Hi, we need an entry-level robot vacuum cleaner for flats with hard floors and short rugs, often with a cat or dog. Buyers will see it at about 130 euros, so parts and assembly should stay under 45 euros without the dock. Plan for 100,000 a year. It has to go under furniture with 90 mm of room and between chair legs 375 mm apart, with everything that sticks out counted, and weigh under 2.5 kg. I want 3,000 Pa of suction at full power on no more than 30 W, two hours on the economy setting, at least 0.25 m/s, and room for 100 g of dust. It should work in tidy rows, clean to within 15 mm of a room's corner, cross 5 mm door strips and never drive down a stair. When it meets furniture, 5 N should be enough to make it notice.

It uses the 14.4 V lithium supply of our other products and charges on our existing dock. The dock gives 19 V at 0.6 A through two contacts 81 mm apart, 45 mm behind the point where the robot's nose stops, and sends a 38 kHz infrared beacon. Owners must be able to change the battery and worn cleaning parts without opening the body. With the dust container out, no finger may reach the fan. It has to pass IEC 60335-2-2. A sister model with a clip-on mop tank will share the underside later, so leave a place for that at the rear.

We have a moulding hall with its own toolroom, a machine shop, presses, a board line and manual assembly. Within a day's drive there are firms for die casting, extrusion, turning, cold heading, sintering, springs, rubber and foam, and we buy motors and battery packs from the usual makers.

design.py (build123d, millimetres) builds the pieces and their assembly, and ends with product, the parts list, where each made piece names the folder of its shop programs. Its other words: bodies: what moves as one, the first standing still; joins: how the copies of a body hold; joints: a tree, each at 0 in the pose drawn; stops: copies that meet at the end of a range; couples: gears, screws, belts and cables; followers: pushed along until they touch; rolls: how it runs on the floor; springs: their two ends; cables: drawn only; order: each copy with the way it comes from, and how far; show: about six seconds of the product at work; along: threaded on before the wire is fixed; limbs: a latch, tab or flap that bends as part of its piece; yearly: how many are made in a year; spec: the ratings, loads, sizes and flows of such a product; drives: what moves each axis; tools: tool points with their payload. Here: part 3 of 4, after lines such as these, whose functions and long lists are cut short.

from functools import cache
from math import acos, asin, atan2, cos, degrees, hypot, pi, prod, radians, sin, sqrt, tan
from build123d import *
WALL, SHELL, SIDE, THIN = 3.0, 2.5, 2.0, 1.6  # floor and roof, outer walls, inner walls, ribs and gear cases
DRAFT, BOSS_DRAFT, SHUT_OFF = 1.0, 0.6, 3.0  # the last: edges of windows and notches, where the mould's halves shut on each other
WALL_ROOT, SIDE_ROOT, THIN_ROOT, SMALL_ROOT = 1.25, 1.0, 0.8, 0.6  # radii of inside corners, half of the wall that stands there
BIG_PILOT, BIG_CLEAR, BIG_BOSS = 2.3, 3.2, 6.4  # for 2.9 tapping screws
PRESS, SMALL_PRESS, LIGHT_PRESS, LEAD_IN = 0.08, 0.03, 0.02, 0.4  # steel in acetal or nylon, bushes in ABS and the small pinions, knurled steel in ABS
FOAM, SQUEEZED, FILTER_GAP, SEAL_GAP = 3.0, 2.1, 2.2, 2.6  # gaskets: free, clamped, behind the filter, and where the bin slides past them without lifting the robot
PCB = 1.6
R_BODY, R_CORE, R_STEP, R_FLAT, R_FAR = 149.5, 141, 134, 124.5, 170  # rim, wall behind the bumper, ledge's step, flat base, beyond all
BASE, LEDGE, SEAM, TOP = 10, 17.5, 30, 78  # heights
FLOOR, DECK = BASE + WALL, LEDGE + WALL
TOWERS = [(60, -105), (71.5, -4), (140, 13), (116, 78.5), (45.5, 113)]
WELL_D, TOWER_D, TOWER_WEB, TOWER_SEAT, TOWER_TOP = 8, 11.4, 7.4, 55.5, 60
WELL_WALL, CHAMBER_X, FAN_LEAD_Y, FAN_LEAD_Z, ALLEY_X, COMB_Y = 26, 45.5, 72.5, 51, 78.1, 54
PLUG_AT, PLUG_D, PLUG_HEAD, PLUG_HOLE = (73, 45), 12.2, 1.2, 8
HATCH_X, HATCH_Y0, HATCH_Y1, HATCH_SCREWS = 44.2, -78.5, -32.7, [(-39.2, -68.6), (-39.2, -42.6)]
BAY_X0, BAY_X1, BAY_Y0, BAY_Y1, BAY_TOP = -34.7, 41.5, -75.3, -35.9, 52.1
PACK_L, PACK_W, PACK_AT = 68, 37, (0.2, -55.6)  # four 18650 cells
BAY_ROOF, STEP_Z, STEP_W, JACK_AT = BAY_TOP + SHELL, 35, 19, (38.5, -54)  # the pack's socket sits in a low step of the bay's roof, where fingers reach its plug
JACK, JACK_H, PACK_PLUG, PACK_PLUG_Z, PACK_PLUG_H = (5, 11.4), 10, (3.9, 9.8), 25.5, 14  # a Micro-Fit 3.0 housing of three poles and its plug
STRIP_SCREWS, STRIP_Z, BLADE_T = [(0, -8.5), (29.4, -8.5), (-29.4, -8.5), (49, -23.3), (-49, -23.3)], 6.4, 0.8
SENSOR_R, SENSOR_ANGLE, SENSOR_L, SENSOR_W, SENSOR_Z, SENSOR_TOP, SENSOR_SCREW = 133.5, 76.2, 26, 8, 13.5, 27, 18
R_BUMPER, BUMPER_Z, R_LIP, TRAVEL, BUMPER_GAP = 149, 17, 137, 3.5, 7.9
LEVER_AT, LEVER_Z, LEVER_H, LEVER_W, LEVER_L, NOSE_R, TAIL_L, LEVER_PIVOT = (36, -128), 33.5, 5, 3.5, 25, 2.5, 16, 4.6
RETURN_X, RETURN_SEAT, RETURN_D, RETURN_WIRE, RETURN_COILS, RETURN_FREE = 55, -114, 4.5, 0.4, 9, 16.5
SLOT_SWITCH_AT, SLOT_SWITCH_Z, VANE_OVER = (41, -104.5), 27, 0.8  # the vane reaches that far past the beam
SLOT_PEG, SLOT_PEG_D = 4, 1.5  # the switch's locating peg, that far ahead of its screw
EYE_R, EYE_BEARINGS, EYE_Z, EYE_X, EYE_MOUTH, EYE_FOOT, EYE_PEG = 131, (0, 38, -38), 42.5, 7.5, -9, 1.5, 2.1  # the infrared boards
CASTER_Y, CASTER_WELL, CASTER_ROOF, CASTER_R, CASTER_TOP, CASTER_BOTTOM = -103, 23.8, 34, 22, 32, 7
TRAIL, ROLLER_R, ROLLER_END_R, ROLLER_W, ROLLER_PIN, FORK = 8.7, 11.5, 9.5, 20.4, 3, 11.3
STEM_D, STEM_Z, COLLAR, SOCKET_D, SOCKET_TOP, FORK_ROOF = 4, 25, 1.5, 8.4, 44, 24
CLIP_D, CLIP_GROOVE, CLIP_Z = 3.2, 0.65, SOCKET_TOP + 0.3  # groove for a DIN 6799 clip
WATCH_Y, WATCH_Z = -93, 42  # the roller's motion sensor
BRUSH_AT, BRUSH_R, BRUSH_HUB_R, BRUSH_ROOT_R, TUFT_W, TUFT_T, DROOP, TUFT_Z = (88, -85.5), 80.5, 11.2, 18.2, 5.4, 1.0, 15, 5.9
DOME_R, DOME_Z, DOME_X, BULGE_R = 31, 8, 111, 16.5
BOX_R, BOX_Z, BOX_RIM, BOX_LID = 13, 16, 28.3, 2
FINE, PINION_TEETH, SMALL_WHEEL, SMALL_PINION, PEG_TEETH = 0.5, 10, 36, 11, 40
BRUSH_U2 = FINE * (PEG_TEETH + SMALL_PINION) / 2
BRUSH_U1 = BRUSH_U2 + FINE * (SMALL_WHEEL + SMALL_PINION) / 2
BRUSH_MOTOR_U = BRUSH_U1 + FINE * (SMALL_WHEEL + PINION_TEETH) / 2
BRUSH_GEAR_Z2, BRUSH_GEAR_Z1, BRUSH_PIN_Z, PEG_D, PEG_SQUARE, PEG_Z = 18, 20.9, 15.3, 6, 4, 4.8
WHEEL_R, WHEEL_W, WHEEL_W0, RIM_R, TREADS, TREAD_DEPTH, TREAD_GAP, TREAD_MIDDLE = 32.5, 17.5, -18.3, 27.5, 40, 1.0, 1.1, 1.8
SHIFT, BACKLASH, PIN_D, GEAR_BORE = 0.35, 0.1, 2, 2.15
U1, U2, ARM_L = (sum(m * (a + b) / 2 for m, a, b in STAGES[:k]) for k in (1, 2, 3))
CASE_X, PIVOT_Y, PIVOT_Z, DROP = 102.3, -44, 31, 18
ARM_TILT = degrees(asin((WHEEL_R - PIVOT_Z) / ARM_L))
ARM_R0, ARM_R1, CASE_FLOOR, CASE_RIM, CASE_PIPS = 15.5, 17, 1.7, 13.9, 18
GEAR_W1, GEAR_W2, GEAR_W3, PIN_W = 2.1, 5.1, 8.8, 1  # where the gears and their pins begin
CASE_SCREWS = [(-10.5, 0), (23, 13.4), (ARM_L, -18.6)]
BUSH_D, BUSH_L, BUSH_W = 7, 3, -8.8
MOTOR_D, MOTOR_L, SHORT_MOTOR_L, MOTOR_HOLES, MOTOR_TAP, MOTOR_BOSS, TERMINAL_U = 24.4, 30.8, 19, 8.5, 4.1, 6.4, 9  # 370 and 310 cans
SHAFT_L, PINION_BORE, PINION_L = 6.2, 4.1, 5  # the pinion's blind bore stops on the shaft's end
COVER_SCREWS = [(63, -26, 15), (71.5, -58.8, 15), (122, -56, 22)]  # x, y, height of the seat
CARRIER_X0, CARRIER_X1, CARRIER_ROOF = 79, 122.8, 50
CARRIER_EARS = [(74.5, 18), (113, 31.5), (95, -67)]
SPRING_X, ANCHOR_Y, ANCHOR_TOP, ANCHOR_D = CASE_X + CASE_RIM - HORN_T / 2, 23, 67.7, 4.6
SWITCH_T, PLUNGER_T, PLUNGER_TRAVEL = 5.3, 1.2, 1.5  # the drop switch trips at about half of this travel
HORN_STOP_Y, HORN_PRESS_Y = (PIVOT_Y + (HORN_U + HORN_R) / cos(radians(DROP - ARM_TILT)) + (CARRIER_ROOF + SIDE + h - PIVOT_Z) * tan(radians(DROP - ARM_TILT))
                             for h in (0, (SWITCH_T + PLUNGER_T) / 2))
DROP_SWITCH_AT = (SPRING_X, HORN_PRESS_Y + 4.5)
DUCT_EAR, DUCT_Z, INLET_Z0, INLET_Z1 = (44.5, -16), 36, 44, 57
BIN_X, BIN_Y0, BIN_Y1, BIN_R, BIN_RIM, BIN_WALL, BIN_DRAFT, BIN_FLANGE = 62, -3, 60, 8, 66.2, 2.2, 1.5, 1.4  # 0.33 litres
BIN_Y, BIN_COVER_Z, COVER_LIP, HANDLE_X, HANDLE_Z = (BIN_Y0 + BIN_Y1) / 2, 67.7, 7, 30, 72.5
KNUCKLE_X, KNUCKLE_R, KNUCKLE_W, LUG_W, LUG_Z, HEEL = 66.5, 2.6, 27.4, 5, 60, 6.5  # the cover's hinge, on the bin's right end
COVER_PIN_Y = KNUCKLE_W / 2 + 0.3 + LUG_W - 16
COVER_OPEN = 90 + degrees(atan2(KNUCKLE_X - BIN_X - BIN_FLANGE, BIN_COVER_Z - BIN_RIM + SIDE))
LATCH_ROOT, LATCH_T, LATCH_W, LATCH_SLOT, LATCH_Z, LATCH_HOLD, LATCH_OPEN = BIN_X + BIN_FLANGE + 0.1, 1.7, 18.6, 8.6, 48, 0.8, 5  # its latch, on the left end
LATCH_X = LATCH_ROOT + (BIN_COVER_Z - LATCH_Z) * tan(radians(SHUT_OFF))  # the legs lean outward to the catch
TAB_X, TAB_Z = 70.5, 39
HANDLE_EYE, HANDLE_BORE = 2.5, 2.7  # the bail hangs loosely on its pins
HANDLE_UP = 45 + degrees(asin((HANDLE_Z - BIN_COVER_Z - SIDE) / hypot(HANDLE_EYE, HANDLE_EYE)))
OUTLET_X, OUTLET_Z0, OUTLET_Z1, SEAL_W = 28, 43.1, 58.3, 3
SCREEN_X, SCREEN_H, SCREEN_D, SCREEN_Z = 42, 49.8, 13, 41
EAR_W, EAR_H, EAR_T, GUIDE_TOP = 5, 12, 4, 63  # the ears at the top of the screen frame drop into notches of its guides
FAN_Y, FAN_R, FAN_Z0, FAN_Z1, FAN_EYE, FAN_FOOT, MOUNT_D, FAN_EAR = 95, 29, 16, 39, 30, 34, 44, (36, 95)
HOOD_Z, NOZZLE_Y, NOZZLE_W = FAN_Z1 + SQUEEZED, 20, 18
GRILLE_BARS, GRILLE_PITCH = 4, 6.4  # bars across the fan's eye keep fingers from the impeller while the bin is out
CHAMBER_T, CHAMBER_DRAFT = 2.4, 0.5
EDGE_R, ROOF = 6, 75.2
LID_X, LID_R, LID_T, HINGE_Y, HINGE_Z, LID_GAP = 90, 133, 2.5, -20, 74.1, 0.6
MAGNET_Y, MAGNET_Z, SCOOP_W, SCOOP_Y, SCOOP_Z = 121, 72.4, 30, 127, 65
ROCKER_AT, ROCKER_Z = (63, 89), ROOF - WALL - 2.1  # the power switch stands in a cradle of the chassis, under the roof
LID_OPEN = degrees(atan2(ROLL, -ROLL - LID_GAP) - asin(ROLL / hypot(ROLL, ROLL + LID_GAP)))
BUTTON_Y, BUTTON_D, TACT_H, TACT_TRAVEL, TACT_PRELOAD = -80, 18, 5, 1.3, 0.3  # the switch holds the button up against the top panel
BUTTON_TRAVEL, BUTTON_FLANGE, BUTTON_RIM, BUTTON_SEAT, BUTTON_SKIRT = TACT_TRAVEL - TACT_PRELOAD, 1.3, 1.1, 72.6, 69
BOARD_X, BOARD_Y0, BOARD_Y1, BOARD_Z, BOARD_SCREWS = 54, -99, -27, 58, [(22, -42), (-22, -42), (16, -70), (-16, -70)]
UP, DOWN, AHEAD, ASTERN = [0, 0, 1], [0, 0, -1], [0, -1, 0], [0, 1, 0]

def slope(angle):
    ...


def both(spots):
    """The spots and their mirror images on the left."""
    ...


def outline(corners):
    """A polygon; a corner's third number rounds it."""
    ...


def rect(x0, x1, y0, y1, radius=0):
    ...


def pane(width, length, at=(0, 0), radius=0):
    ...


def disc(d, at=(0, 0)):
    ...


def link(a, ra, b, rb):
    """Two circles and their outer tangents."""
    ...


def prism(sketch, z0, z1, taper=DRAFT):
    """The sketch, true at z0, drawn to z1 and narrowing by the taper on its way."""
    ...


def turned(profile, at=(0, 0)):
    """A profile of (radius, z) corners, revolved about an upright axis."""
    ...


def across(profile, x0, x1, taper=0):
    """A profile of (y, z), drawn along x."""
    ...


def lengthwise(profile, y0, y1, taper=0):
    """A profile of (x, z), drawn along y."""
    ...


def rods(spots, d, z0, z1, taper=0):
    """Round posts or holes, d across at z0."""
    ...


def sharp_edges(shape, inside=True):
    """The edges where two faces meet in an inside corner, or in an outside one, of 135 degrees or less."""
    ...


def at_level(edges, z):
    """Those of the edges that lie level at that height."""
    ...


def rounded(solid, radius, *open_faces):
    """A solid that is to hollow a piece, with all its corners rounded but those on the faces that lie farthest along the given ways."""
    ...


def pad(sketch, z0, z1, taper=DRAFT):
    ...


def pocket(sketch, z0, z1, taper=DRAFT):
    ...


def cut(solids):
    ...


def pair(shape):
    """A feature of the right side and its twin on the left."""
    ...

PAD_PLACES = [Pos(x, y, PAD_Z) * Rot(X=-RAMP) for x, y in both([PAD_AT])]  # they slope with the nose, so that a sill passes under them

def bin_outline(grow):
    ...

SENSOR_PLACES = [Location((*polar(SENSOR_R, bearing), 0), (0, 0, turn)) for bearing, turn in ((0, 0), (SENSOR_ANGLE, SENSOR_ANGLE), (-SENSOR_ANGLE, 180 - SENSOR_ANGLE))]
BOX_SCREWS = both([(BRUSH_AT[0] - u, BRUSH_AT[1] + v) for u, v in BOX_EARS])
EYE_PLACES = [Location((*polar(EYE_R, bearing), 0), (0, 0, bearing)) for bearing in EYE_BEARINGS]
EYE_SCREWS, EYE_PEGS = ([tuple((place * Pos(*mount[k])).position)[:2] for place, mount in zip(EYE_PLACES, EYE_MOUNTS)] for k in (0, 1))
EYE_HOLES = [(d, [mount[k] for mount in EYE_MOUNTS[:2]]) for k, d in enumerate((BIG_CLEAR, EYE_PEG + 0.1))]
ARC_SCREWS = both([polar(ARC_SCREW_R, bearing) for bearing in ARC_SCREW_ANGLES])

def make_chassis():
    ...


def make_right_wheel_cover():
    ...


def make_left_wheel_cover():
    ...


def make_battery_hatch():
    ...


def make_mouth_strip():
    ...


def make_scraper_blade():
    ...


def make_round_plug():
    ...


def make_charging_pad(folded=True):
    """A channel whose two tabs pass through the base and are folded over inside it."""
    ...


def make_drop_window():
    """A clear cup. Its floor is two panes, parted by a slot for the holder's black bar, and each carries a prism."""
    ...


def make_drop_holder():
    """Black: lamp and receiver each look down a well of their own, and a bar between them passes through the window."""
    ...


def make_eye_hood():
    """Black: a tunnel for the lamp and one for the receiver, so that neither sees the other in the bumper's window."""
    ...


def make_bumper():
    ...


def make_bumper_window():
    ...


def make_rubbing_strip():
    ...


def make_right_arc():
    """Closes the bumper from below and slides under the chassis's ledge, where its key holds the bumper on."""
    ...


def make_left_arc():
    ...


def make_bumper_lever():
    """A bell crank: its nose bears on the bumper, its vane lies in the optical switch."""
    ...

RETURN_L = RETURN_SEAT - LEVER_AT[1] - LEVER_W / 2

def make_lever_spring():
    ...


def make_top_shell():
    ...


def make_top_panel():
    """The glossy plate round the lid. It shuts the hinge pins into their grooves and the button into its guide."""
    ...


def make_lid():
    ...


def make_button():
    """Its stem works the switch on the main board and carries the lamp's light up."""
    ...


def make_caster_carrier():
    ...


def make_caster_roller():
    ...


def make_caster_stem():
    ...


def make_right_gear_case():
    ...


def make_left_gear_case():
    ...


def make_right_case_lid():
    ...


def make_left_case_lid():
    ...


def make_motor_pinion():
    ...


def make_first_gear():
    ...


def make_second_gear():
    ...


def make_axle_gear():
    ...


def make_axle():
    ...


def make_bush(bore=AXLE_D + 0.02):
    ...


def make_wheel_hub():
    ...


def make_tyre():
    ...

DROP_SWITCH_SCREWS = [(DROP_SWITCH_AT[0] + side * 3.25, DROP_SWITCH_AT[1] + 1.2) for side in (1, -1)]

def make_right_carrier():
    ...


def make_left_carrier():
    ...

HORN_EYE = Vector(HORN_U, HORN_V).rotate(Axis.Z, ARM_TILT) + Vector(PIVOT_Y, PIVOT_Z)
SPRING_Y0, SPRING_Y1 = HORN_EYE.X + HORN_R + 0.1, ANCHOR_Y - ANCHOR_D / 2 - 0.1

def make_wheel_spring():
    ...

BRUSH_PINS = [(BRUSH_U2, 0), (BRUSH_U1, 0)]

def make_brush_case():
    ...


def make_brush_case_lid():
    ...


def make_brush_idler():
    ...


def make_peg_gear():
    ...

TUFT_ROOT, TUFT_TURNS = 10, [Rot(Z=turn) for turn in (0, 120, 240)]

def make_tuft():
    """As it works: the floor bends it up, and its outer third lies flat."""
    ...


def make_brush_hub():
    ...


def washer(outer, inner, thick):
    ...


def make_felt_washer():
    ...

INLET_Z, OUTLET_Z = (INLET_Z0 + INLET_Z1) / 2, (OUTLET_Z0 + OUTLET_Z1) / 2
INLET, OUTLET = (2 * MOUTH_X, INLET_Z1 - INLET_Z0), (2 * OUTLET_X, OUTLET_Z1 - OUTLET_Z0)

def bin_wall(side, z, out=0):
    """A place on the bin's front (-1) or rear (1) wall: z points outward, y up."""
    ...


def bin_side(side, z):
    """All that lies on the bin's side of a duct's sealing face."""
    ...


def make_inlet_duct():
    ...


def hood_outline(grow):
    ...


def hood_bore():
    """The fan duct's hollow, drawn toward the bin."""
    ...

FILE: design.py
def grille_slots():
    """What the bars leave open of the fan's eye."""
    bars = [pane(THIN, 2 * FAN_EYE, ((k - (GRILLE_BARS - 1) / 2) * GRILLE_PITCH, FAN_Y)) for k in range(GRILLE_BARS)]
    slots = (disc(FAN_EYE, (0, FAN_Y)) - bars).faces()
    return [slot.fillet_2d(SMALL_ROOT, slot.edges().filter_by(GeomType.LINE).vertices()) for slot in slots]


def make_fan_duct():
    ears = both([FAN_EAR])
    with BuildPart() as duct:
        add(rounded(prism(hood_outline(SIDE + 0.2), HOOD_Z, OUTLET_Z1 + SIDE), SIDE_ROOT + SIDE, DOWN, AHEAD))
        pad([link(at, 4, (0, FAN_Y), 14) for at in ears], HOOD_Z, HOOD_Z + WALL, 0)
        fillet(at_level(sharp_edges(duct), HOOD_Z + WALL), SIDE_ROOT)
        flange = rect(-OUTLET_X - SEAL_W - 1, OUTLET_X + SEAL_W + 1, BIN_Y1, BIN_Y1 + 4.6)
        pad(flange, HOOD_Z, OUTLET_Z1 + SEAL_W + 0.5)
        pad(flange, HOOD_Z, OUTLET_Z0 - SEAL_W - 0.5)
        add(rods(ears, BIG_BOSS, HOOD_Z, HOOD_Z - 3))
        cut([bin_side(1, OUTLET_Z), hood_bore(), *rods(ears, BIG_CLEAR, FAN_Z0, FAN_Z1 + 8)])
        pocket(grille_slots(), HOOD_Z, OUTLET_Z0 + 2, BOSS_DRAFT)
    return duct.part


def bin_ports(out):
    """Inlet and outlet, cut from the inside of the wall to `out` beyond it."""
    wall = lambda side, z: bin_wall(side, z).position.Y
    return [lengthwise(pane(w - 2, h - 1, (0, z), 2), wall(side, z) - side * (BIN_WALL + 0.4), wall(side, z) + side * out) for side, z, (w, h) in ((-1, INLET_Z, INLET), (1, OUTLET_Z, OUTLET))]


def behind_screen(depth, z):
    """y of a place that far forward of the screen frame's rear face."""
    return BIN_Y1 - BIN_WALL - FILTER_GAP - depth - (BIN_RIM - z) * slope(BIN_DRAFT)


def hinge_holes(d, near, far):
    """For the cover's two pins, behind and before the bin's middle."""
    return [lengthwise(disc(d, (KNUCKLE_X, BIN_COVER_Z)), BIN_Y + side * near, BIN_Y + side * far) for side in (1, -1)]


def screen_seat():
    """Two guides, each with a notch that draws an ear of the frame rearward, and a ramp that does so for its foot."""
    floor, notch, wall = FLOOR + BIN_WALL, SCREEN_Z + SCREEN_H / 2 - EAR_H - 0.5, BIN_Y1
    ear, foot, sill = behind_screen(EAR_T, notch) - 0.02, behind_screen(SCREEN_D, floor) - 0.02, SCREEN_Z - SCREEN_H / 2 - 0.05
    guide = outline([(wall, floor - 1), (wall, notch), (ear, notch), (ear - 0.05, GUIDE_TOP - 6), (ear - 3, GUIDE_TOP), (foot, GUIDE_TOP), (foot - 1, floor - 1)])
    guide = across(guide, 0, BIN_X) & prism(rect(SCREEN_X + 0.2, SCREEN_X + 2.7, 0, wall + 2), floor - 1, BIN_RIM, BOSS_DRAFT)
    ramp = outline([(wall, floor - 1), (wall, sill), (foot, sill), (foot, sill + 2), (foot - 2.5, sill + 8), (foot - 3.5, sill + 8), (foot - 4, floor - 1)])
    ramp = across(ramp, 0, BIN_X) & prism(rect(SCREEN_X - 12, SCREEN_X - 10, 0, wall + 2), floor - 1, BIN_RIM, BOSS_DRAFT)
    return pair(guide.solid()), pair(ramp.solid())


@cache
def make_bin():
    floor, rim = FLOOR + BIN_WALL, BIN_X + BIN_FLANGE
    with BuildPart() as box:
        pad(bin_outline(0), BIN_RIM, FLOOR, BIN_DRAFT)
        fillet(box.edges().group_by(Axis.Z)[0], 2.5)
        pad(bin_outline(BIN_FLANGE), BIN_RIM - SIDE, BIN_RIM, 0)
        pad([rect(-LATCH_X - LATCH_HOLD - 0.35, 1.5 - BIN_X, BIN_Y + y - 1.2, BIN_Y + y + 1.2) for y in (-2.5, 2.5)], BIN_RIM, LATCH_Z, BOSS_DRAFT)  # the latch's catch
        lug = outline([(BIN_X - 1, BIN_RIM), (rim + 0.5, BIN_RIM), (rim + 0.5, BIN_COVER_Z), (KNUCKLE_X + KNUCKLE_R, BIN_COVER_Z), (KNUCKLE_X + KNUCKLE_R, BIN_RIM - 0.5), (BIN_X - 1, LUG_Z)])
        lug += disc(2 * KNUCKLE_R, (KNUCKLE_X, BIN_COVER_Z))
        for side in (1, -1):
            band = pane(2 * R_FAR, LUG_W, (0, BIN_Y + side * (KNUCKLE_W / 2 + 0.3 + LUG_W / 2)))
            add(lengthwise(lug, BIN_Y0, BIN_Y1) & prism(band, BIN_RIM, TOP, BOSS_DRAFT) + prism(band, BIN_RIM, LUG_Z, BOSS_DRAFT))
        with BuildPart(mode=Mode.SUBTRACT) as room:
            pad(bin_outline(-BIN_WALL), BIN_RIM, floor, BIN_DRAFT)
            guides, ramps = screen_seat()
            cut(guides)
            fillet([edge for edge in sharp_edges(room, inside=False) if edge.bounding_box().min.Z < floor + 0.1], THIN_ROOT)
            cut(ramps)
        cut(bin_ports(1) + hinge_holes(PIN_D + 0.1, KNUCKLE_W / 2, BIN_Y1))
    return box.part


def latch_line(t):
    """Down the latch's leg and out along its finger tab, t outside its inner face; (x, z) as if it were on the right."""
    knee = LATCH_Z - 3 + 0.4 * t
    return [(LATCH_ROOT + t, BIN_COVER_Z), (LATCH_X + (LATCH_Z - knee) * slope(SHUT_OFF) + t, knee), (TAB_X - LATCH_T + t, TAB_Z + 0.8 * t)]


def left_end(profile, width, taper):
    """A profile of (x, z), turned to the bin's left end; it is that wide at the cover and widens downward."""
    return (lengthwise(profile, BIN_Y0, BIN_Y1) & prism(pane(2 * R_FAR, width, (0, BIN_Y)), BIN_COVER_Z + SIDE, SEAM, -taper)).solid().mirror(Plane.YZ)

def make_bin_cover():
    """Hinged on the right. The latch is a loop on two long legs, with a tab that a fingertip flicks outward."""
    top, rim, frame_top = BIN_COVER_Z + SIDE, BIN_X + BIN_FLANGE, SCREEN_Z + SCREEN_H / 2
    with BuildPart() as cover:
        pad(bin_outline(BIN_FLANGE) + rect(0, KNUCKLE_X + HEEL, BIN_Y - KNUCKLE_W / 2, BIN_Y + KNUCKLE_W / 2, 1), BIN_COVER_Z, top, 0)  # wide open, the heel meets the bin's flange
        add(lengthwise(disc(2 * KNUCKLE_R, (KNUCKLE_X, BIN_COVER_Z)), BIN_Y - KNUCKLE_W / 2, BIN_Y + KNUCKLE_W / 2))
        lip = lambda t: rect(BIN_WALL + t - BIN_X, BIN_X - BIN_WALL - t, BIN_Y0 + BIN_WALL + t, behind_screen(SCREEN_D, FLOOR) - 1 - t, BIN_R - BIN_WALL - t)
        pad(lip(0.8) - lip(2.3), BIN_COVER_Z, BIN_COVER_Z - COVER_LIP, BOSS_DRAFT)
        fillet(at_level(sharp_edges(cover), BIN_COVER_Z).filter_by(lambda edge: edge.center().X < BIN_X), SMALL_ROOT)
        pad([pane(THIN, 8, at) for at in both([(SCREEN_X - 8, behind_screen(SCREEN_D / 2, frame_top))])], BIN_COVER_Z, frame_top + 0.3, 0)  # they keep the filter down
        inner, outer = latch_line(0), latch_line(LATCH_T)
        add(left_end(outline([(rim - 1, top), (rim - 1, BIN_COVER_Z), (*inner[0], 0.8), *inner[1:], *outer[::-1], (outer[0][0] - 0.02, top, 1.9)]), LATCH_W, BOSS_DRAFT))
        pocket(rect(-TAB_X, 0.3 - rim, BIN_Y - LATCH_SLOT / 2, BIN_Y + LATCH_SLOT / 2), top, LATCH_Z - 0.05, BOSS_DRAFT)
        lug = link((BIN_Y, HANDLE_Z), 2.6, (BIN_Y, HANDLE_Z - 5), 3.6) & rect(0, R_FAR, top, TOP)
        add(pair(across(lug - disc(PIN_D - LIGHT_PRESS, (BIN_Y, HANDLE_Z)), 0, BIN_X) & prism(rect(HANDLE_X + 2.75, HANDLE_X + 6.45, 0, BIN_Y1), top, TOP, BOSS_DRAFT)))
        cut(hinge_holes(PIN_D - LIGHT_PRESS, COVER_PIN_Y, BIN_Y1))
    return cover.part


def make_bin_handle():
    with BuildPart() as handle:
        pad((disc(2 * HANDLE_X + 5) - disc(2 * HANDLE_X - 7)) & rect(-50, 50, 0, 50), -1.9, 1.9, 0)
        add(pair(across(disc(2 * HANDLE_EYE) + rect(-HANDLE_EYE, 0, 0, HANDLE_EYE), HANDLE_X - 3.5, HANDLE_X + 2.5)))  # the square heel stops it upright
        add(rods([(0, HANDLE_X)], 3, 0, BIN_COVER_Z + SIDE - HANDLE_Z))
        cut(pair(across(disc(HANDLE_BORE), HANDLE_X - 2.2, HANDLE_X + 3)))
    return handle.part


def frame(width, height, band, thick):
    """A flat gasket round an opening."""
    with BuildPart() as gasket:
        with BuildSketch():
            RectangleRounded(width + 2 * band, height + 2 * band, 2 + band)
            RectangleRounded(width, height, 2, mode=Mode.SUBTRACT)
        extrude(amount=thick)
    return gasket.part


def sheet(width, height, thick):
    with BuildPart() as blank:
        with BuildSketch():
            RectangleRounded(width, height, 2)
        extrude(amount=thick)
    return blank.part


def make_inlet_gasket():
    return frame(*INLET, SEAL_W, FOAM)


def make_outlet_gasket():
    return frame(*OUTLET, SEAL_W, FOAM)


def make_bin_gasket():
    """It seals the cover on the bin's rim, and the suction draws it tighter."""
    with BuildPart() as gasket:
        pad(bin_outline(0.4) - bin_outline(-1.6), 0, 2, 0)
    return gasket.part


def make_filter_gasket():
    """Between the cartridge's rim and the bin's rear wall, so that no air passes the filter by."""
    return frame(2 * SCREEN_X - 8, SCREEN_H - 8, 2, FOAM)


def make_fan_gasket():
    return washer(FAN_EYE + 12, FAN_EYE + 1, FOAM)


def make_fan_mount():
    return washer(MOUNT_D, FAN_FOOT, FAN_Z0 - FLOOR)


def make_exhaust_foam():
    """It lines the wall that the blower's jet strikes."""
    return sheet(NOZZLE_W + 2, FAN_Z1 - FAN_Z0 + 3, 5)


def make_battery_pad():
    return sheet(60, 30, FOAM)


def make_inlet_flap():
    return sheet(INLET[0] + 4, INLET[1] + 9, 0.5)


def make_screen_frame():
    """A tray, open toward the outlet: the mesh lies on its bars and the pleated filter fills it. Its ears are its grips, and fit the bin only one way round."""
    with BuildPart() as tray:
        pad(pane(2 * SCREEN_X, SCREEN_H, radius=2.5), 0, SCREEN_D, BOSS_DRAFT)
        pad(rect(-SCREEN_X - EAR_W, SCREEN_X + EAR_W, SCREEN_H / 2 - EAR_H, SCREEN_H / 2, 2.5), 0, EAR_T, BOSS_DRAFT)
        pocket(pane(2 * SCREEN_X - 3, SCREEN_H - 3, radius=1), 0, SCREEN_D - 1.5, BOSS_DRAFT)
        with BuildSketch(Plane.XY.offset(SCREEN_D)):
            with GridLocations(26, 23, 3, 2):
                RectangleRounded(23.5, 20.5, 1)
        extrude(amount=-2, mode=Mode.SUBTRACT)
    return tray.part


def make_screen_mesh():
    return sheet(2 * SCREEN_X - 3.6, SCREEN_H - 3.6, 0.5)


# ---------------------------------------------------------------- Bare boards
def board(sketch, holes):
    """holes: diameter and spots."""
    with BuildPart() as laminate:
        pad(sketch, 0, PCB, 0)
        cut([rod for d, spots in holes for rod in rods(spots, d, 0, PCB)])
    return laminate.part


SOCKETS = {  # keyed sockets round the main board: the middle of each mouth
    **{f"{hand} {name}": (side * BOARD_X, y) for side, hand in ((1, "right"), (-1, "left")) for name, y in (("brush", -91), ("drop sensor", -81), ("wheel", -51), ("drop switch", -38))},
    "battery": (BOARD_X, -66), "power switch": (25, BOARD_Y1), "fan": (38, BOARD_Y1),
    **{name: (x, BOARD_Y0) for name, x in (("left eye", -38), ("left bumper", -27), ("caster sensor", -17), ("nose eye", -6), ("nose drop sensor", 6), ("dock", 17), ("right bumper", 27), ("right eye", 38))},
}
EYE_SOCKET_Y, ENCODER_SOCKET_Y, HEADER_PEG = 12.3, 13.8, 5.1  # the last: from the board's edge to the peg of a Micro-Fit header


def make_main_board():
    pegs = [(BOARD_X - HEADER_PEG, SOCKETS["battery"][1]), (SOCKETS["power switch"][0], BOARD_Y1 - HEADER_PEG)]
    return board(rect(-BOARD_X, BOARD_X, BOARD_Y0, BOARD_Y1, 3), [(2.4, BOARD_SCREWS), (3, pegs)])


def make_drop_board():
    return board(rect(-SENSOR_L / 2 - 1.5, SENSOR_SCREW + 3.3, -3.5, 3.5, 2), [(2.4, [(SENSOR_SCREW, 0)])])


def make_infrared_board():
    return board(rect(-11.5, 11.5, EYE_MOUTH, EYE_SOCKET_Y + 3.2, 1), EYE_HOLES)


def make_encoder_board():
    return board(disc(23.6) + rect(-8.5, 8.5, 0, 18, 1.5), [(4, [(0, 0)]), (1.3, both([(TERMINAL_U, 0)]))])


# ---------------------------------------------------------------- Bought parts
def screw(d, length, head, height, point, tip):
    with BuildPart() as part:
        add(turned([(0, -length), (tip / 2, -length), (d / 2, point - length), (d / 2, 0), (head / 2, 0), (head / 2, 0.52 * height), (0.32 * head, height), (0, height)]))
        with PolarLocations(0, 2, angular_range=180):
            cut(prism(pane(0.5 * head, 0.12 * head), height, 0.45 * height, 0))
    return part.part


@cache
def tapping_screw(d, length):
    return screw(d, length, 1.9 * d, 0.83 * d, 0.8 * d, 0.2 * d)


def washer_head_screw():
    with BuildPart() as part:
        add([*rods([(0, 0)], 7, 0, 0.6), Pos(Z=0.5) * screw(2.2, 10, 4.2, 1.5, 1.8, 0.4)])
    return part.part


@cache
def dowel(d, length):
    with BuildPart() as pin:
        Cylinder(d / 2, length, align=(Align.CENTER, Align.CENTER, Align.MIN))
        chamfer(pin.edges().filter_by(GeomType.CIRCLE), d / 10)
    return pin.part


def plain(d, height):
    with BuildPart() as part:
        Cylinder(d / 2, height, align=(Align.CENTER, Align.CENTER, Align.MIN))
    return part.part


def e_clip():
    with BuildPart() as clip:
        pad(disc(7) - disc(CLIP_D) - rect(0, 4, -1.35, 1.35), 0, 0.6, 0)
    return clip.part


def motor_can(length):
    """Its face lies on z = 0, its two terminals stand out at the tail."""
    r = MOTOR_D / 2
    with BuildPart() as can:
        add(turned([(1.02, 1.7), (MOTOR_BOSS / 2, 1.7), (MOTOR_BOSS / 2, 0), (r, 0, 0.8), (r, -length, 0.5), (3.2, -length), (3.2, -length - 1.2), (1.02, -length - 1.2),
                    (1.02, 2 - length), (r - 3.5, 2 - length), (r - 3.5, -4), (1.02, -4)]))
        add(rods(both([(TERMINAL_U, 0)]), 2.6, -length, -length - 1.2) + rods(both([(TERMINAL_U, 0)]), 1.2, -length, -length - 3.6))
        cut(rods([(0, MOTOR_HOLES), (0, -MOTOR_HOLES)], 2.5, 0, -MOTOR_TAP))
    return can.part


def motor_rotor(length, tail):
    with BuildPart() as rotor:
        add([Pos(Z=-length - tail) * dowel(PIN_D, length + tail + SHAFT_L).solid()] + rods([(0, 0)], MOTOR_D - 7.6, 5 - length, -4.2) + rods([(0, 0)], 5, 2.2 - length, -5))
    return rotor.part


def blower_housing():
    volute = lambda t: disc(2 * (FAN_R - t)) + rect(0, FAN_R + t, NOZZLE_Y - NOZZLE_W / 2 + t, FAN_R - t)
    with BuildPart() as housing:
        pad(volute(0), FAN_Z0, FAN_Z1, 0)
        pocket(volute(1.5), FAN_Z0 + 4, FAN_Z1 - 2.5, 0)
        add(rods([(0, 0)], FAN_FOOT, FLOOR + 1, FAN_Z0) + rods([(0, 0)], 18, FAN_Z0, FAN_Z0 + 9))
        cut(rods([(0, 0)], FAN_EYE, FAN_Z1 - 3, FAN_Z1) + rods([(0, 0)], 3.06, FAN_Z0, FAN_Z1))
    return housing.part


def blower_impeller():
    with BuildPart() as impeller:
        add(turned([(0, FAN_Z0), (1.5, FAN_Z0), (1.5, FAN_Z0 + 9.3), (23.5, FAN_Z0 + 9.3), (23.5, FAN_Z0 + 10.5), (7, FAN_Z0 + 10.5), (2, FAN_Z0 + 16), (0, FAN_Z0 + 16)]))
        with PolarLocations(0, 9):
            add(prism(link((12, 0), 0.5, (17, 15), 0.5), FAN_Z0 + 10, FAN_Z1 - 3.2, 0))
    return impeller.part


def battery_pack():
    with BuildPart() as pack:
        add(across(pane(PACK_W, PACK_W, (0, PACK_W / 2), 9.2), -PACK_L / 2, PACK_L / 2))
        fillet(pack.faces().filter_by(Axis.X).edges(), 1.5)
    return pack.part


def battery_socket():
    """It snaps into the step of the bay's roof from above, mouth down."""
    (thick, wide), end, mouth = JACK, JACK[1] / 2, STEP_Z - 1
    with BuildPart() as socket:
        pad(pane(thick, wide), mouth, mouth + JACK_H, 0)
        pad(pane(thick, wide + 3), STEP_Z + SIDE, STEP_Z + SIDE + 1, 0)
        add([across(barb, -1.5, 1.5) for barb in pair(outline([(end - 0.2, mouth), (end, mouth), (end + 0.5, STEP_Z - 0.05), (end - 0.2, STEP_Z - 0.05)]))])
        pocket(pane(PACK_PLUG[0] + 0.1, PACK_PLUG[1] + 0.1), mouth, PACK_PLUG_Z + PACK_PLUG_H, 0)
        pocket(pane(2.2, wide), STEP_Z + 0.4, STEP_Z + SIDE, 0)
    return socket.part


def battery_plug():
    """Its detents slope both ways, so that it pulls out by its body."""
    end = PACK_PLUG[1] / 2
    with BuildPart() as plug:
        pad(pane(*PACK_PLUG), PACK_PLUG_Z, PACK_PLUG_Z + PACK_PLUG_H, 0)
        detent = outline([(end - 0.2, STEP_Z + 0.3), (end, STEP_Z + 0.3), (end + 0.4, STEP_Z + 1), (end, STEP_Z + SIDE), (end - 0.2, STEP_Z + SIDE)])
        add([across(side, -1, 1) for side in pair(detent)])
    return plug.part


def pleated_filter():
    width, height, depth, pleats = 2 * SCREEN_X - 3.5, SCREEN_H - 3.5, SCREEN_D - 2, 20
    with BuildPart() as cartridge:
        pad(pane(width, height, radius=1) - pane(width - 3, height - 3), 0, depth, 0)
        folds = [(-width / 2 + 1 + k * (width - 2) / (2 * pleats), 0.6 + (k % 2) * (depth - 3)) for k in range(2 * pleats + 1)]
        add(lengthwise(outline(folds + [(x, z + 1.8) for x, z in reversed(folds)]), 1 - height / 2, height / 2 - 1))
    return cartridge.part


def micro_switch():
    middle = SWITCH_T / 2
    with BuildPart() as case:
        pad(pane(12.8, 6.5), 0, SWITCH_T, 0)
        pad([pane(0.9, 3.5, (x, 5)) for x in (-5.1, 0, 5.1)], middle - 0.2, middle + 0.2, 0)
        pocket(pane(3, 4, (0, -2.3)), middle - PLUNGER_T / 2 - 0.05, middle + PLUNGER_T / 2 + 0.05, 0)
        cut(rods(both([(3.25, 1.2)]), 2.4, 0, SWITCH_T))
    return case.part


def micro_switch_plunger():
    with BuildPart() as plunger:
        pad(rect(-1.45, 1.45, HORN_PRESS_Y - PLUNGER_TRAVEL - DROP_SWITCH_AT[1], -0.4 - PLUNGER_TRAVEL), (SWITCH_T - PLUNGER_T) / 2, (SWITCH_T + PLUNGER_T) / 2, 0)
    return plunger.part


def slotted_switch():
    slot = LEVER_AT[1] + TAIL_L - SLOT_SWITCH_AT[1]
    with BuildPart() as switch:
        pad(link((0, 0), 3, (0, slot), 2.1) - disc(2.4), 0, THIN, 0)
        pad(pane(4.4, 9.4, (0, slot)), 0, 10, 0)
        add(rods([(0, -SLOT_PEG)], SLOT_PEG_D, 0, -2))
        pocket(pane(6, 3.4, (0, slot)), 3.5, 10, 0)
    return switch.part


def tact_switch():
    with BuildPart() as case:
        pad(pane(6, 6), 0, 3.5, 0)
        cut(rods([(0, 0)], 3.6, TACT_H / 2 - TACT_TRAVEL, 3.5))
    return case.part


def rocker_switch():
    with BuildPart() as switch:
        pad(pane(21, 15), 0, 2, 0)
        pad(pane(19, 12.7), -11, 0, 0)
        pad([pane(0.8, 4.8, at) for at in both([(3.5, 0)])], -17.1, -11, 0)
        add(lengthwise(outline([(-8.3, 2), (8.3, 2), (8.3, 5.1), (-8.3, 3.1)]), -5, 5))
    return switch.part


# ---------------------------------------------------------------- Places
SIDES = ((1, "right"), (-1, "left"))
FLIP = Rot(X=180)
ARMS = [Plane((side * CASE_X, PIVOT_Y, PIVOT_Z), Vector(0, 1, 0).rotate(Axis.X, ARM_TILT), (side, 0, 0)).location for side, _ in SIDES]
ENCODERS = [arm * Pos(Z=-MOTOR_L - 1.2) * Rot(0, 180, 0 if side > 0 else 180) for arm, (side, _) in zip(ARMS, SIDES)]
BOXES = [Location((side * BRUSH_AT[0], BRUSH_AT[1], 0), (0, 0, 90 + side * 90)) for side, _ in SIDES]
BRUSH_TURNS = (60, 180)
BRUSH_RATIOS = (PEG_TEETH / SMALL_PINION, SMALL_WHEEL / SMALL_PINION, SMALL_WHEEL / PINION_TEETH)
BRUSHES = [box * Rot(Z=turn) for box, turn in zip(BOXES, BRUSH_TURNS)]
IDLERS = [box * Location((u, 0, z), (0, 0, 180 + turn * ratio)) for u, z, ratio in ((BRUSH_U1, BRUSH_GEAR_Z1, prod(BRUSH_RATIOS[:2])), (BRUSH_U2, BRUSH_GEAR_Z2, -BRUSH_RATIOS[0]))
          for box, turn in zip(BOXES, BRUSH_TURNS)]
BRUSH_MOTORS = [box * Pos(BRUSH_MOTOR_U, 0, BOX_RIM + BOX_LID) * FLIP for box in BOXES]
LEVERS = [Location((side * LEVER_AT[0], LEVER_AT[1], LEVER_Z), (0, 90 - side * 90, 0)) for side, _ in SIDES]
DROP_BOARDS = [place * Pos(Z=SENSOR_TOP) for place in SENSOR_PLACES] + [Pos(0, WATCH_Y, WATCH_Z)]
EYE_BOARDS = [place * Pos(Z=EYE_Z) for place in EYE_PLACES]
SCREEN = bin_wall(1, SCREEN_Z, -BIN_WALL - FILTER_GAP) * Rot(Y=180)
FLAP = bin_wall(-1, INLET_Z + 1.5, -BIN_WALL - 0.5)
CHAMBER_SIDE = Plane((CHAMBER_T / 2 - CHAMBER_X, FAN_Y - NOZZLE_Y, BASE), (0, 1, 0), (1, 0, slope(CHAMBER_DRAFT))).location
ALONG_X, ALONG_Y = Rot(Y=90), Rot(X=-90)
ROLLER_AT = (0, CASTER_Y + TRAIL, ROLLER_R)
BOARD_TOP = BOARD_Z + PCB

if __name__ == "__main__":
    big, long_screw, small, short_small = (tapping_screw(d, length) for d, length in ((2.9, 9.5), (2.9, 13), (2.2, 9.5), (2.2, 6.5)))
    motor_screw, magnet, bush, pinion = screw(2.5, 5, 5, 2.1, 0.3, 1.9), plain(6, 3), make_bush(), make_motor_pinion()
    window, holder, drop_board, eye_board, hood = make_drop_window(), make_drop_holder(), make_drop_board(), make_infrared_board(), make_eye_hood()
    idler, tuft = make_brush_idler(), make_tuft()
    assembly = Compound(children=[
        Location() * make_chassis(),  # Chassis-1
        Location() * make_top_shell(),  # Top shell-1
        *[Pos(x, y, TOWER_SEAT) * FLIP * long_screw for x, y in both(TOWERS)],  # Shell screw
        Location() * make_right_wheel_cover(),  # Right wheel cover-1
        Location() * make_left_wheel_cover(),  # Left wheel cover-1
        *[Pos(x, y, seat - 1.3) * FLIP * short_small for x, y, seat in both(COVER_SCREWS)],  # Cover screw
        Location() * make_battery_hatch(),  # Battery hatch-1
        *[Pos(x, y, BASE + 1.8) * FLIP * short_small for x, y in HATCH_SCREWS],  # Hatch screw
        Pos(*PACK_AT, FLOOR) * battery_pack(),  # Battery-1
        Pos(*PACK_AT, BAY_TOP - FOAM) * make_battery_pad(),  # Battery pad-1
        Pos(*JACK_AT) * battery_socket(),  # Battery socket-1
        Pos(*JACK_AT) * battery_plug(),  # Battery plug-1
        Location() * make_scraper_blade(),  # Scraper blade-1
        Location() * make_mouth_strip(),  # Mouth strip-1
        *[Pos(x, y, STRIP_Z + 1.7) * FLIP * small for x, y in STRIP_SCREWS],  # Strip screw
        *[Pos(x, y, BASE) * make_round_plug() for x, y in both([PLUG_AT])],  # Round plug
        *[place * make_charging_pad() for place in PAD_PLACES],  # Charging pad
        *[place * Pos(Z=SENSOR_Z) * window for place in SENSOR_PLACES],  # Drop window
        *[place * Pos(Z=SENSOR_Z) * holder for place in SENSOR_PLACES],  # Drop holder
        *[place * drop_board for place in DROP_BOARDS],  # Drop board
        *[place * Pos(SENSOR_SCREW, 0, PCB) * short_small for place in DROP_BOARDS],  # Drop board screw
        *[place * eye_board for place in EYE_BOARDS],  # Infrared board
        *[place * Pos(Z=PCB) * hood for place in EYE_BOARDS],  # Eye hood
        *[Pos(x, y, EYE_Z + PCB + EYE_FOOT) * big for x, y in EYE_SCREWS],  # Infrared board screw
        Pos(Z=BOARD_Z) * make_main_board(),  # Main board-1
        *[Pos(x, y, BOARD_TOP) * short_small for x, y in BOARD_SCREWS],  # Main board screw
        Pos(0, BUTTON_Y, BOARD_TOP) * tact_switch(),  # Start switch-1
        Pos(0, BUTTON_Y, BOARD_TOP + TACT_H / 2 - TACT_PRELOAD) * plain(3.5, TACT_H / 2),  # Start switch plunger-1
        Pos(0, BUTTON_Y) * make_button(),  # Button-1
        Pos(*ROCKER_AT, ROCKER_Z) * Rot(Z=90) * rocker_switch(),  # Power switch-1
        Location() * make_top_panel(),  # Top panel-1
        Location() * make_lid(),  # Lid-1
        *[Pos(x - 8, HINGE_Y, HINGE_Z) * ALONG_X * dowel(PIN_D, 16) for x in (LID_X, -LID_X)],  # Hinge pin
        *[Pos(0, MAGNET_Y, z) * magnet for z in (MAGNET_Z - 3, MAGNET_Z)],  # Lid magnet
        Location() * make_bumper(),  # Bumper-1
        Location() * make_bumper_window(),  # Bumper window-1
        Location() * make_rubbing_strip(),  # Rubbing strip-1
        Location() * make_right_arc(),  # Right arc-1
        Location() * make_left_arc(),  # Left arc-1
        *[Pos(x, y, BUMPER_Z - 1.1) * FLIP * small for x, y in ARC_SCREWS],  # Arc screw
        *[place * make_bumper_lever() for place in LEVERS],  # Bumper lever
        *[Pos(x, y, LEVER_Z + LEVER_H / 2 + 0.2) * washer_head_screw() for x, y in both([LEVER_AT])],  # Lever screw
        *[Pos(x, RETURN_SEAT - RETURN_L, LEVER_Z) * ALONG_Y * make_lever_spring() for x in (RETURN_X, -RETURN_X)],  # Lever spring
        *[Pos(x, y, SLOT_SWITCH_Z) * slotted_switch() for x, y in both([SLOT_SWITCH_AT])],  # Bumper switch
        *[Pos(x, y, SLOT_SWITCH_Z + THIN) * short_small for x, y in both([SLOT_SWITCH_AT])],  # Bumper switch screw
        Pos(0, CASTER_Y) * make_caster_carrier(),  # Caster carrier-1
        Pos(0, CASTER_Y) * make_caster_stem(),  # Caster stem-1
        Pos(0, CASTER_Y, CLIP_Z + 0.02) * e_clip(),  # Caster clip-1
        Pos(*ROLLER_AT) * ALONG_X * make_caster_roller(),  # Caster roller-1
        Pos(*ROLLER_AT) * ALONG_X * Pos(Z=-14) * dowel(ROLLER_PIN, 28),  # Caster axle-1
        Location() * make_right_carrier(),  # Right carrier-1
        Location() * make_left_carrier(),  # Left carrier-1
        *[Pos(x, y, DECK + WALL) * big for x, y in both(CARRIER_EARS)],  # Carrier screw
        *[Pos(x, ANCHOR_Y, ANCHOR_TOP) * washer_head_screw() for x in (SPRING_X, -SPRING_X)],  # Anchor screw
        *[Pos(x, SPRING_Y0, HORN_EYE.Y) * ALONG_Y * make_wheel_spring() for x in (SPRING_X, -SPRING_X)],  # Wheel spring
        *[Pos(x, y, CARRIER_ROOF + SIDE) * micro_switch() for x, y in both([DROP_SWITCH_AT])],  # Drop switch
        *[Pos(x, y, CARRIER_ROOF + SIDE) * micro_switch_plunger() for x, y in both([DROP_SWITCH_AT])],  # Drop switch plunger
        *[Pos(x, y, CARRIER_ROOF + SIDE + SWITCH_T) * small for x, y in both(DROP_SWITCH_SCREWS)],  # Drop switch screw
        ARMS[0] * make_right_gear_case(),  # Right gear case-1
        ARMS[1] * make_left_gear_case(),  # Left gear case-1
        ARMS[0] * make_right_case_lid(),  # Right case lid-1
        ARMS[1] * make_left_case_lid(),  # Left case lid-1
        *[arm * Pos(u, side * v, CASE_RIM + THIN) * small for u, v in CASE_SCREWS for arm, (side, _) in zip(ARMS, SIDES)],  # Case screw
        *[arm * motor_can(MOTOR_L) for arm in ARMS],  # Wheel motor
        *[arm * motor_rotor(MOTOR_L, 7.8) for arm in ARMS],  # Wheel rotor
        *[arm * Pos(0, v, CASE_FLOOR) * motor_screw for v in (MOTOR_HOLES, -MOTOR_HOLES) for arm in ARMS],  # Wheel motor screw
        *[place * make_encoder_board() for place in ENCODERS],  # Encoder board
        *[place * Pos(Z=3.6) * washer(13, PIN_D - SMALL_PRESS, 3) for place in ENCODERS],  # Encoder magnet
        *[arm * Pos(Z=SHAFT_L - PINION_BORE) * pinion for arm in ARMS],  # Wheel pinion
        *[arm * Pos(U1, 0, GEAR_W1) * make_first_gear() for arm in ARMS],  # First gear
        *[arm * Pos(U2, 0, GEAR_W2) * make_second_gear() for arm in ARMS],  # Second gear
        *[arm * Pos(ARM_L, 0, GEAR_W3) * make_axle_gear() for arm in ARMS],  # Axle gear
        *[arm * Pos(u, 0, PIN_W) * dowel(PIN_D, 16) for u in (U1, U2) for arm in ARMS],  # Gear pin
        *[arm * Pos(ARM_L, 0, w) * bush for w in (BUSH_W, CASE_RIM - 0.2) for arm in ARMS],  # Bush
        *[arm * Pos(ARM_L, 0) * make_axle() for arm in ARMS],  # Axle
        *[arm * Pos(ARM_L, 0, WHEEL_W0 + WHEEL_W / 2) * make_wheel_hub() for arm in ARMS],  # Wheel hub
        *[arm * Pos(ARM_L, 0, WHEEL_W0 + WHEEL_W / 2) * make_tyre() for arm in ARMS],  # Tyre
        *[box * make_brush_case() for box in BOXES],  # Brush case
        *[box * make_brush_case_lid() for box in BOXES],  # Brush case lid
        *[Pos(x, y, BOX_RIM + BOX_LID) * long_screw for x, y in BOX_SCREWS],  # Brush case screw
        *[place * motor_can(SHORT_MOTOR_L) for place in BRUSH_MOTORS],  # Brush motor
        *[place * motor_rotor(SHORT_MOTOR_L, 1) for place in BRUSH_MOTORS],  # Brush rotor
        *[place * Pos(0, v, BOX_LID) * motor_screw for v in (MOTOR_HOLES, -MOTOR_HOLES) for place in BRUSH_MOTORS],  # Brush motor screw
        *[place * Pos(Z=SHAFT_L - PINION_BORE) * Rot(Z=turn * prod(BRUSH_RATIOS)) * pinion for place, turn in zip(BRUSH_MOTORS, BRUSH_TURNS)],  # Brush pinion
        *[place * idler for place in IDLERS],  # Brush idler
        *[box * Pos(u, v, BRUSH_PIN_Z) * dowel(PIN_D, 14) for u, v in BRUSH_PINS[::-1] for box in BOXES],  # Brush pin
        *[place * make_peg_gear() for place in BRUSHES],  # Peg gear
        *[box * Pos(Z=DOME_Z + WALL) * make_felt_washer() for box in BOXES],  # Felt washer
        *[place * make_brush_hub() for place in BRUSHES],  # Brush hub
        *[place * turn * tuft for turn in TUFT_TURNS for place in BRUSHES],  # Tuft
        Location() * make_inlet_duct(),  # Inlet duct-1
        *[Pos(x, y, DUCT_Z + WALL) * big for x, y in both([DUCT_EAR])],  # Inlet duct screw
        bin_wall(-1, INLET_Z, SEAL_GAP - FOAM) * make_inlet_gasket(),  # Inlet gasket-1
        Location() * make_fan_duct(),  # Fan duct-1
        *[Pos(x, y, HOOD_Z + WALL) * long_screw for x, y in both([FAN_EAR])],  # Fan duct screw
        bin_wall(1, OUTLET_Z, SEAL_GAP - FOAM) * make_outlet_gasket(),  # Outlet gasket-1
        Pos(0, FAN_Y, HOOD_Z - FOAM) * make_fan_gasket(),  # Fan gasket-1
        Pos(0, FAN_Y, FLOOR) * make_fan_mount(),  # Fan mount-1
        Pos(0, FAN_Y) * Rot(Z=180) * blower_housing(),  # Blower-1
        Pos(0, FAN_Y) * blower_impeller(),  # Impeller-1
        CHAMBER_SIDE * Pos(0, (FAN_Z0 + FAN_Z1) / 2 - BASE) * make_exhaust_foam(),  # Exhaust foam-1
        Location() * make_bin(),  # Bin-1
        Location() * make_bin_cover(),  # Bin cover-1
        Pos(Z=BIN_COVER_Z - 2) * make_bin_gasket(),  # Bin gasket-1
        *[Pos(KNUCKLE_X, y, BIN_COVER_Z) * ALONG_Y * dowel(PIN_D, 16) for y in (BIN_Y + COVER_PIN_Y, BIN_Y - COVER_PIN_Y - 16)],  # Cover pin
        Pos(0, BIN_Y, HANDLE_Z) * make_bin_handle(),  # Bin handle-1
        *[Pos(x - 4, BIN_Y, HANDLE_Z) * ALONG_X * dowel(PIN_D, 8) for x in (HANDLE_X + 2.4, -HANDLE_X - 2.4)],  # Handle pin
        FLAP * make_inlet_flap(),  # Inlet flap-1
        SCREEN * make_screen_frame(),  # Screen frame-1
        SCREEN * Pos(Z=SCREEN_D - 2) * make_screen_mesh(),  # Screen mesh-1
        SCREEN * pleated_filter(),  # Pleated filter-1
        SCREEN * Pos(Z=-FOAM) * make_filter_gasket(),  # Filter gasket-1
    ])


# ---------------------------------------------------------------- Product
def made(name, material="ABS", finish="#2b2b2b plastic", **more):
    return {name: {"folder": name.lower().replace(" ", "_"), "material": material, "finish": finish, **more}}


def bought(what, *names, **more):
    return {name: {"bought": what, **more} for name in names}


def copies(name, *numbers):
    return [f"{name}-{number}" for number in numbers]


def put(names, way=UP, travel=80, **more):
    return {"put": [names] if isinstance(names, str) else names, "from": way, "travel": travel, **more}


def group(name, first, *steps):
    return {"group": name, "steps": [{"put": [first]}, *steps]}


def hinge(name, on, at, axis, **more):
    """The body that it moves has the joint's name."""
    return {"name": name, "type": "hinge", "on": on, "moves": name, "at": list(at), "axis": axis, **more}


def slide(name, at, axis, travel, **more):
    return {"name": name, "type": "slide", "on": "frame", "moves": name, "at": list(at), "axis": axis, "range": [0, travel], **more}


def mesh(follows, drive, ratio, follower, driver):
    return {"follows": follows, "drive": drive, "ratio": -ratio, "between": [follower, driver]}


BLACK, WHITE, GREY_FOAM = "#1c1c1c plastic", "white plastic", "#3a3a3a plastic"
MOTOR_THREADS = [{"male": False, "d": 2.5, "pitch": 0.45, "from": [0, v, 0], "to": [0, v, -MOTOR_TAP]} for v in (MOTOR_HOLES, -MOTOR_HOLES)]
WHEEL_MOTOR, BRUSH_MOTOR = "DC motor 370, 12 V 3 W, 4800 rpm, knurled shaft", "DC motor 310, 12 V 1.5 W, 6400 rpm, knurled shaft"
BLOWER = "brushless fan motor with radial impeller and volute, 14.4 V 22 W, 28000 rpm, 3000 Pa"
MICROSWITCH, TACT = "long-stroke microswitch 12.8 x 6.5 x 5.3, 2 mm travel, 30 V 0.1 A", "tactile switch 6 x 6 x 5, 1.3 mm travel, 12 V 50 mA"
pieces = {}

for piece in ("Chassis", "Top shell", "Battery hatch"):  # flame retardant round the pack and the main board
    pieces |= made(piece, "ABS V0")
for piece in ("Right wheel cover", "Left wheel cover", "Mouth strip", "Bumper", "Right arc", "Left arc", "Right gear case", "Left gear case", "Right case lid", "Left case lid"):
    pieces |= made(piece)
for piece in ("Lid", "Top panel", "Right carrier", "Left carrier", "Inlet duct", "Fan duct", "Drop holder", "Eye hood"):
    pieces |= made(piece, finish=BLACK)
for piece in ("Inlet gasket", "Outlet gasket", "Bin gasket", "Filter gasket", "Fan gasket", "Battery pad", "Exhaust foam"):  # soft grade, about 12 kPa at a quarter's squeeze
    pieces |= made(piece, "foam", GREY_FOAM)
for piece in ("Main board", "Drop board", "Infrared board", "Encoder board"):
    pieces |= made(piece, "FR4", "green")
for piece in ("Second gear", "Peg gear", "Bumper lever"):
    pieces |= made(piece, "acetal (POM)", WHITE)
pieces |= {
    **made("First gear", "PA6", "#e8e0c8 plastic"), **made("Axle gear", "PA6", "#e8e0c8 plastic"), **made("Brush idler", "PA6", "#e8e0c8 plastic"),
    **made("Brush case", "PA6", BLACK), **made("Brush case lid", "PA6", BLACK), **made("Wheel hub", "PA6", BLACK),
    **made("Wheel pinion", "acetal (POM)", WHITE, folder="motor_pinion"), **made("Brush pinion", "acetal (POM)", WHITE, folder="motor_pinion"),
    **made("Caster carrier", "acetal (POM)"), **made("Caster roller", "acetal (POM)"), **made("Tyre", "TPE"), **made("Scraper blade", "TPE"), **made("Round plug", "TPE", "#242424 plastic"),
    **made("Brush hub", "TPU"), **made("Drop window", "PC", "#505050 plastic"), **made("Bumper window", "PC", "#140c10 plastic"), **made("Button", "PC", "#b8bcc0 plastic"),
    **made("Bin", "ABS", "clear"), **made("Bin cover", "ABS", "clear"), **made("Bin handle", "ABS", "#606468 plastic"), **made("Screen frame", "PP", "#404448 plastic"),
    **made("Screen mesh", "fabric", "#c8ccd0 plastic"), **made("Inlet flap", "rubber", "black rubber"), **made("Felt washer", "felt", "#d8d4c8 plastic"),
    **made("Fan mount", "rubber", "black rubber"), **made("Rubbing strip", "rubber", "black rubber"), **made("Charging pad", "brass C260", "nickel", set=True),
    **made("Axle", "cold-heading steel C10C", "nickel"), **made("Caster stem", "cold-heading steel C10C", "nickel"), **made("Bush", "sintered bronze", "bronze"),
    **made("Wheel spring", "stainless steel 304", "stainless steel"), **made("Lever spring", "stainless steel 304", "stainless steel"),
    **bought("TAPPING 2.9x13", "Shell screw", "Brush case screw", "Fan duct screw", finish="blackened steel"),
    **bought("TAPPING 2.9x9.5", "Carrier screw", "Inlet duct screw", "Infrared board screw"),
    **bought("TAPPING 2.2x9.5", "Strip screw", "Drop switch screw"), **bought("TAPPING 2.2x9.5", "Arc screw", "Case screw", finish="blackened steel"),
    **bought("TAPPING 2.2x6.5", "Cover screw", "Hatch screw", finish="blackened steel"), **bought("TAPPING 2.2x6.5", "Drop board screw", "Main board screw", "Bumper switch screw"),
    **bought("ISO7045 M2.5x5", "Wheel motor screw", "Brush motor screw"),  # they are bought with a locking patch
    **bought("ISO2338 2x16", "Gear pin"), **bought("ISO2338 2x14", "Brush pin"),
    **bought("knurled pin 2 x 16", "Hinge pin", "Cover pin", finish="nickel", material="steel", grams=0.4), **bought("knurled pin 2 x 8", "Handle pin", finish="nickel", material="steel", grams=0.2),
    **bought("washer-head tapping screw 2.2 x 9.5", "Lever screw", "Anchor screw", finish="zinc steel", material="steel", grams=0.5,
             threads=[{"male": True, "d": 2.2, "pitch": -0.8, "from": [0, 0, 0], "to": [0, 0, -9.5]}]),
    **bought("ISO2338 3x28", "Caster axle"), **bought("DIN6799 3.2", "Caster clip"), **bought("MAGNET 6x3", "Lid magnet"),
    **bought("SWITCH rocker", "Power switch", finish=BLACK),
    **bought(WHEEL_MOTOR, "Wheel motor", finish="zinc steel", material="steel", grams=34, threads=MOTOR_THREADS),
    **bought(WHEEL_MOTOR, "Wheel rotor", finish="steel", material="steel", grams=21),
    **bought(BRUSH_MOTOR, "Brush motor", finish="zinc steel", material="steel", grams=20, threads=MOTOR_THREADS),
    **bought(BRUSH_MOTOR, "Brush rotor", finish="steel", material="steel", grams=10),
    **bought("plastic-bonded ferrite ring magnet 13 x 2 x 3, 12 poles", "Encoder magnet", finish="#303030 plastic", material="ferrite", grams=2),
    **bought(BLOWER, "Blower", finish=BLACK, material="PBT", grams=105), **bought(BLOWER, "Impeller", finish=BLACK, material="PBT", grams=22),
    **bought("lithium-ion battery pack 4S1P 18650, 14.4 V 2000 mAh, with protection board and thermistor", "Battery", finish="#2860c0 plastic", material="PVC", grams=195),
    **bought("Micro-Fit 3.0 panel socket housing, 3 poles, 8.5 A", "Battery socket", finish=WHITE, material="PA6", grams=0.6),
    **bought("keyed Micro-Fit 3.0 plug housing with detents, 3 poles, 8.5 A", "Battery plug", finish=WHITE, material="PA6", grams=0.4),
    **bought(MICROSWITCH, "Drop switch", finish=BLACK, material="PBT", grams=0.5), **bought(MICROSWITCH, "Drop switch plunger", finish="red plastic", material="PBT", grams=0.05),
    **bought(TACT, "Start switch", finish="steel", material="PBT", grams=0.2), **bought(TACT, "Start switch plunger", finish=BLACK, material="PBT", grams=0.05),
    **bought("slotted optical switch with leads and locating peg, 5 V", "Bumper switch", finish=BLACK, material="PC", grams=0.6),
    **bought("pleated filter cartridge E11, 80 x 46 x 11", "Pleated filter", finish=WHITE, material="paper", grams=12),
    **bought("tuft of nylon bristles 0.2 mm, 71 long", "Tuft", finish="#5c5c5c plastic", material="PA6", grams=0.3, flexible=True),
}

bodies = {
    "frame": ["Chassis-1"],
    "bumper": ["Bumper-1", "Bumper window-1", "Rubbing strip-1", "Right arc-1", "Left arc-1", *copies("Arc screw", *range(1, 7))],
    "caster": ["Caster carrier-1", "Caster stem-1", "Caster clip-1", "Caster axle-1"], "roller": ["Caster roller-1"], "fan": ["Impeller-1"],
    "lid": ["Lid-1", "Lid magnet-2", *copies("Hinge pin", 1, 2)], "button": ["Button-1", "Start switch plunger-1"], "handle": ["Bin handle-1"],
    "bin": ["Bin-1", "Inlet flap-1", "Screen frame-1", "Screen mesh-1", "Pleated filter-1", "Filter gasket-1"],
    "cover": ["Bin cover-1", "Bin gasket-1", *copies("Cover pin", 1, 2), *copies("Handle pin", 1, 2)],
}
joints = [
    slide("bumper", (0, -R_BUMPER, LEVER_Z), ASTERN, TRAVEL),  # it floats: struck off centre it also shifts sideways and rocks about the far key
    hinge("caster", "frame", (0, CASTER_Y, SOCKET_TOP - 5), UP), hinge("roller", "caster", ROLLER_AT, [1, 0, 0]), hinge("fan", "frame", (0, FAN_Y, FAN_Z0 + 4), DOWN),
    slide("button", (0, BUTTON_Y, ROOF), DOWN, BUTTON_TRAVEL, holds_by=["Start switch-1", "Start switch plunger-1"]),  # no setting: the switch's dome pushes it back
    hinge("lid", "frame", (0, HINGE_Y, HINGE_Z), [1, 0, 0], range=[0, LID_OPEN], holds_by="hand"),
    slide("bin", (0, BIN_Y, SEAM), UP, 70, comes_out=True, holds_by="hand", after={"lid": LID_OPEN}),
    hinge("cover", "bin", (KNUCKLE_X, BIN_Y, BIN_COVER_Z), ASTERN, range=[0, COVER_OPEN], holds_by="hand", after={"lid": LID_OPEN, "bin": 70, "latch": LATCH_OPEN}),
    hinge("handle", "cover", (0, BIN_Y, HANDLE_Z), [1, 0, 0], range=[0, HANDLE_UP], slack=True, after={"lid": LID_OPEN}),
]
stops = [
    *({"joint": "bumper", "at": at, "between": ["Right arc-1", "Chassis-1"]} for at in (0, TRAVEL)),
    {"joint": "lid", "at": 0, "between": copies("Lid magnet", 2, 1)}, {"joint": "lid", "at": LID_OPEN, "between": ["Lid-1", "Top panel-1"]},
    {"joint": "button", "at": 0, "between": ["Button-1", "Top panel-1"]}, {"joint": "button", "at": BUTTON_TRAVEL, "between": ["Start switch plunger-1", "Start switch-1"]},
    *({"joint": "handle", "at": angle, "between": ["Bin handle-1", "Bin cover-1"]} for angle in (0, HANDLE_UP)),
    {"joint": "bin", "at": 0, "between": ["Bin-1", "Chassis-1"]},
    {"joint": "cover", "at": 0, "between": ["Bin gasket-1", "Bin-1"]}, {"joint": "cover", "at": COVER_OPEN, "between": ["Bin cover-1", "Bin-1"]},
]
joins = [
    ["Bumper window-1", "Bumper-1", "glue"], ["Rubbing strip-1", "Bumper-1", "glue"], ["Caster stem-1", "Caster carrier-1", "press"], ["Caster axle-1", "Caster carrier-1", "snap"],
    ["Top panel-1", "Top shell-1", "glue"], ["Lid magnet-1", "Top shell-1", "glue"], ["Lid magnet-2", "Lid-1", "glue"], ["Start switch-1", "Main board-1", "solder"],
    ["Battery pad-1", "Chassis-1", "glue"], ["Inlet gasket-1", "Inlet duct-1", "glue"], ["Outlet gasket-1", "Fan duct-1", "glue"], ["Fan gasket-1", "Fan duct-1", "glue"],
    ["Exhaust foam-1", "Chassis-1", "glue"], ["Bin gasket-1", "Bin cover-1", "glue"], ["Filter gasket-1", "Pleated filter-1", "glue"],
    ["Battery socket-1", "Chassis-1", "snap"], ["Battery plug-1", "Battery socket-1", "snap"], ["Button-1", "Start switch plunger-1", "rests"],
    ["Inlet flap-1", "Bin-1", "glue"],  # only the strip above its root is glued
]
couples, followers, springs, drives, modules = [], [], [], [], []
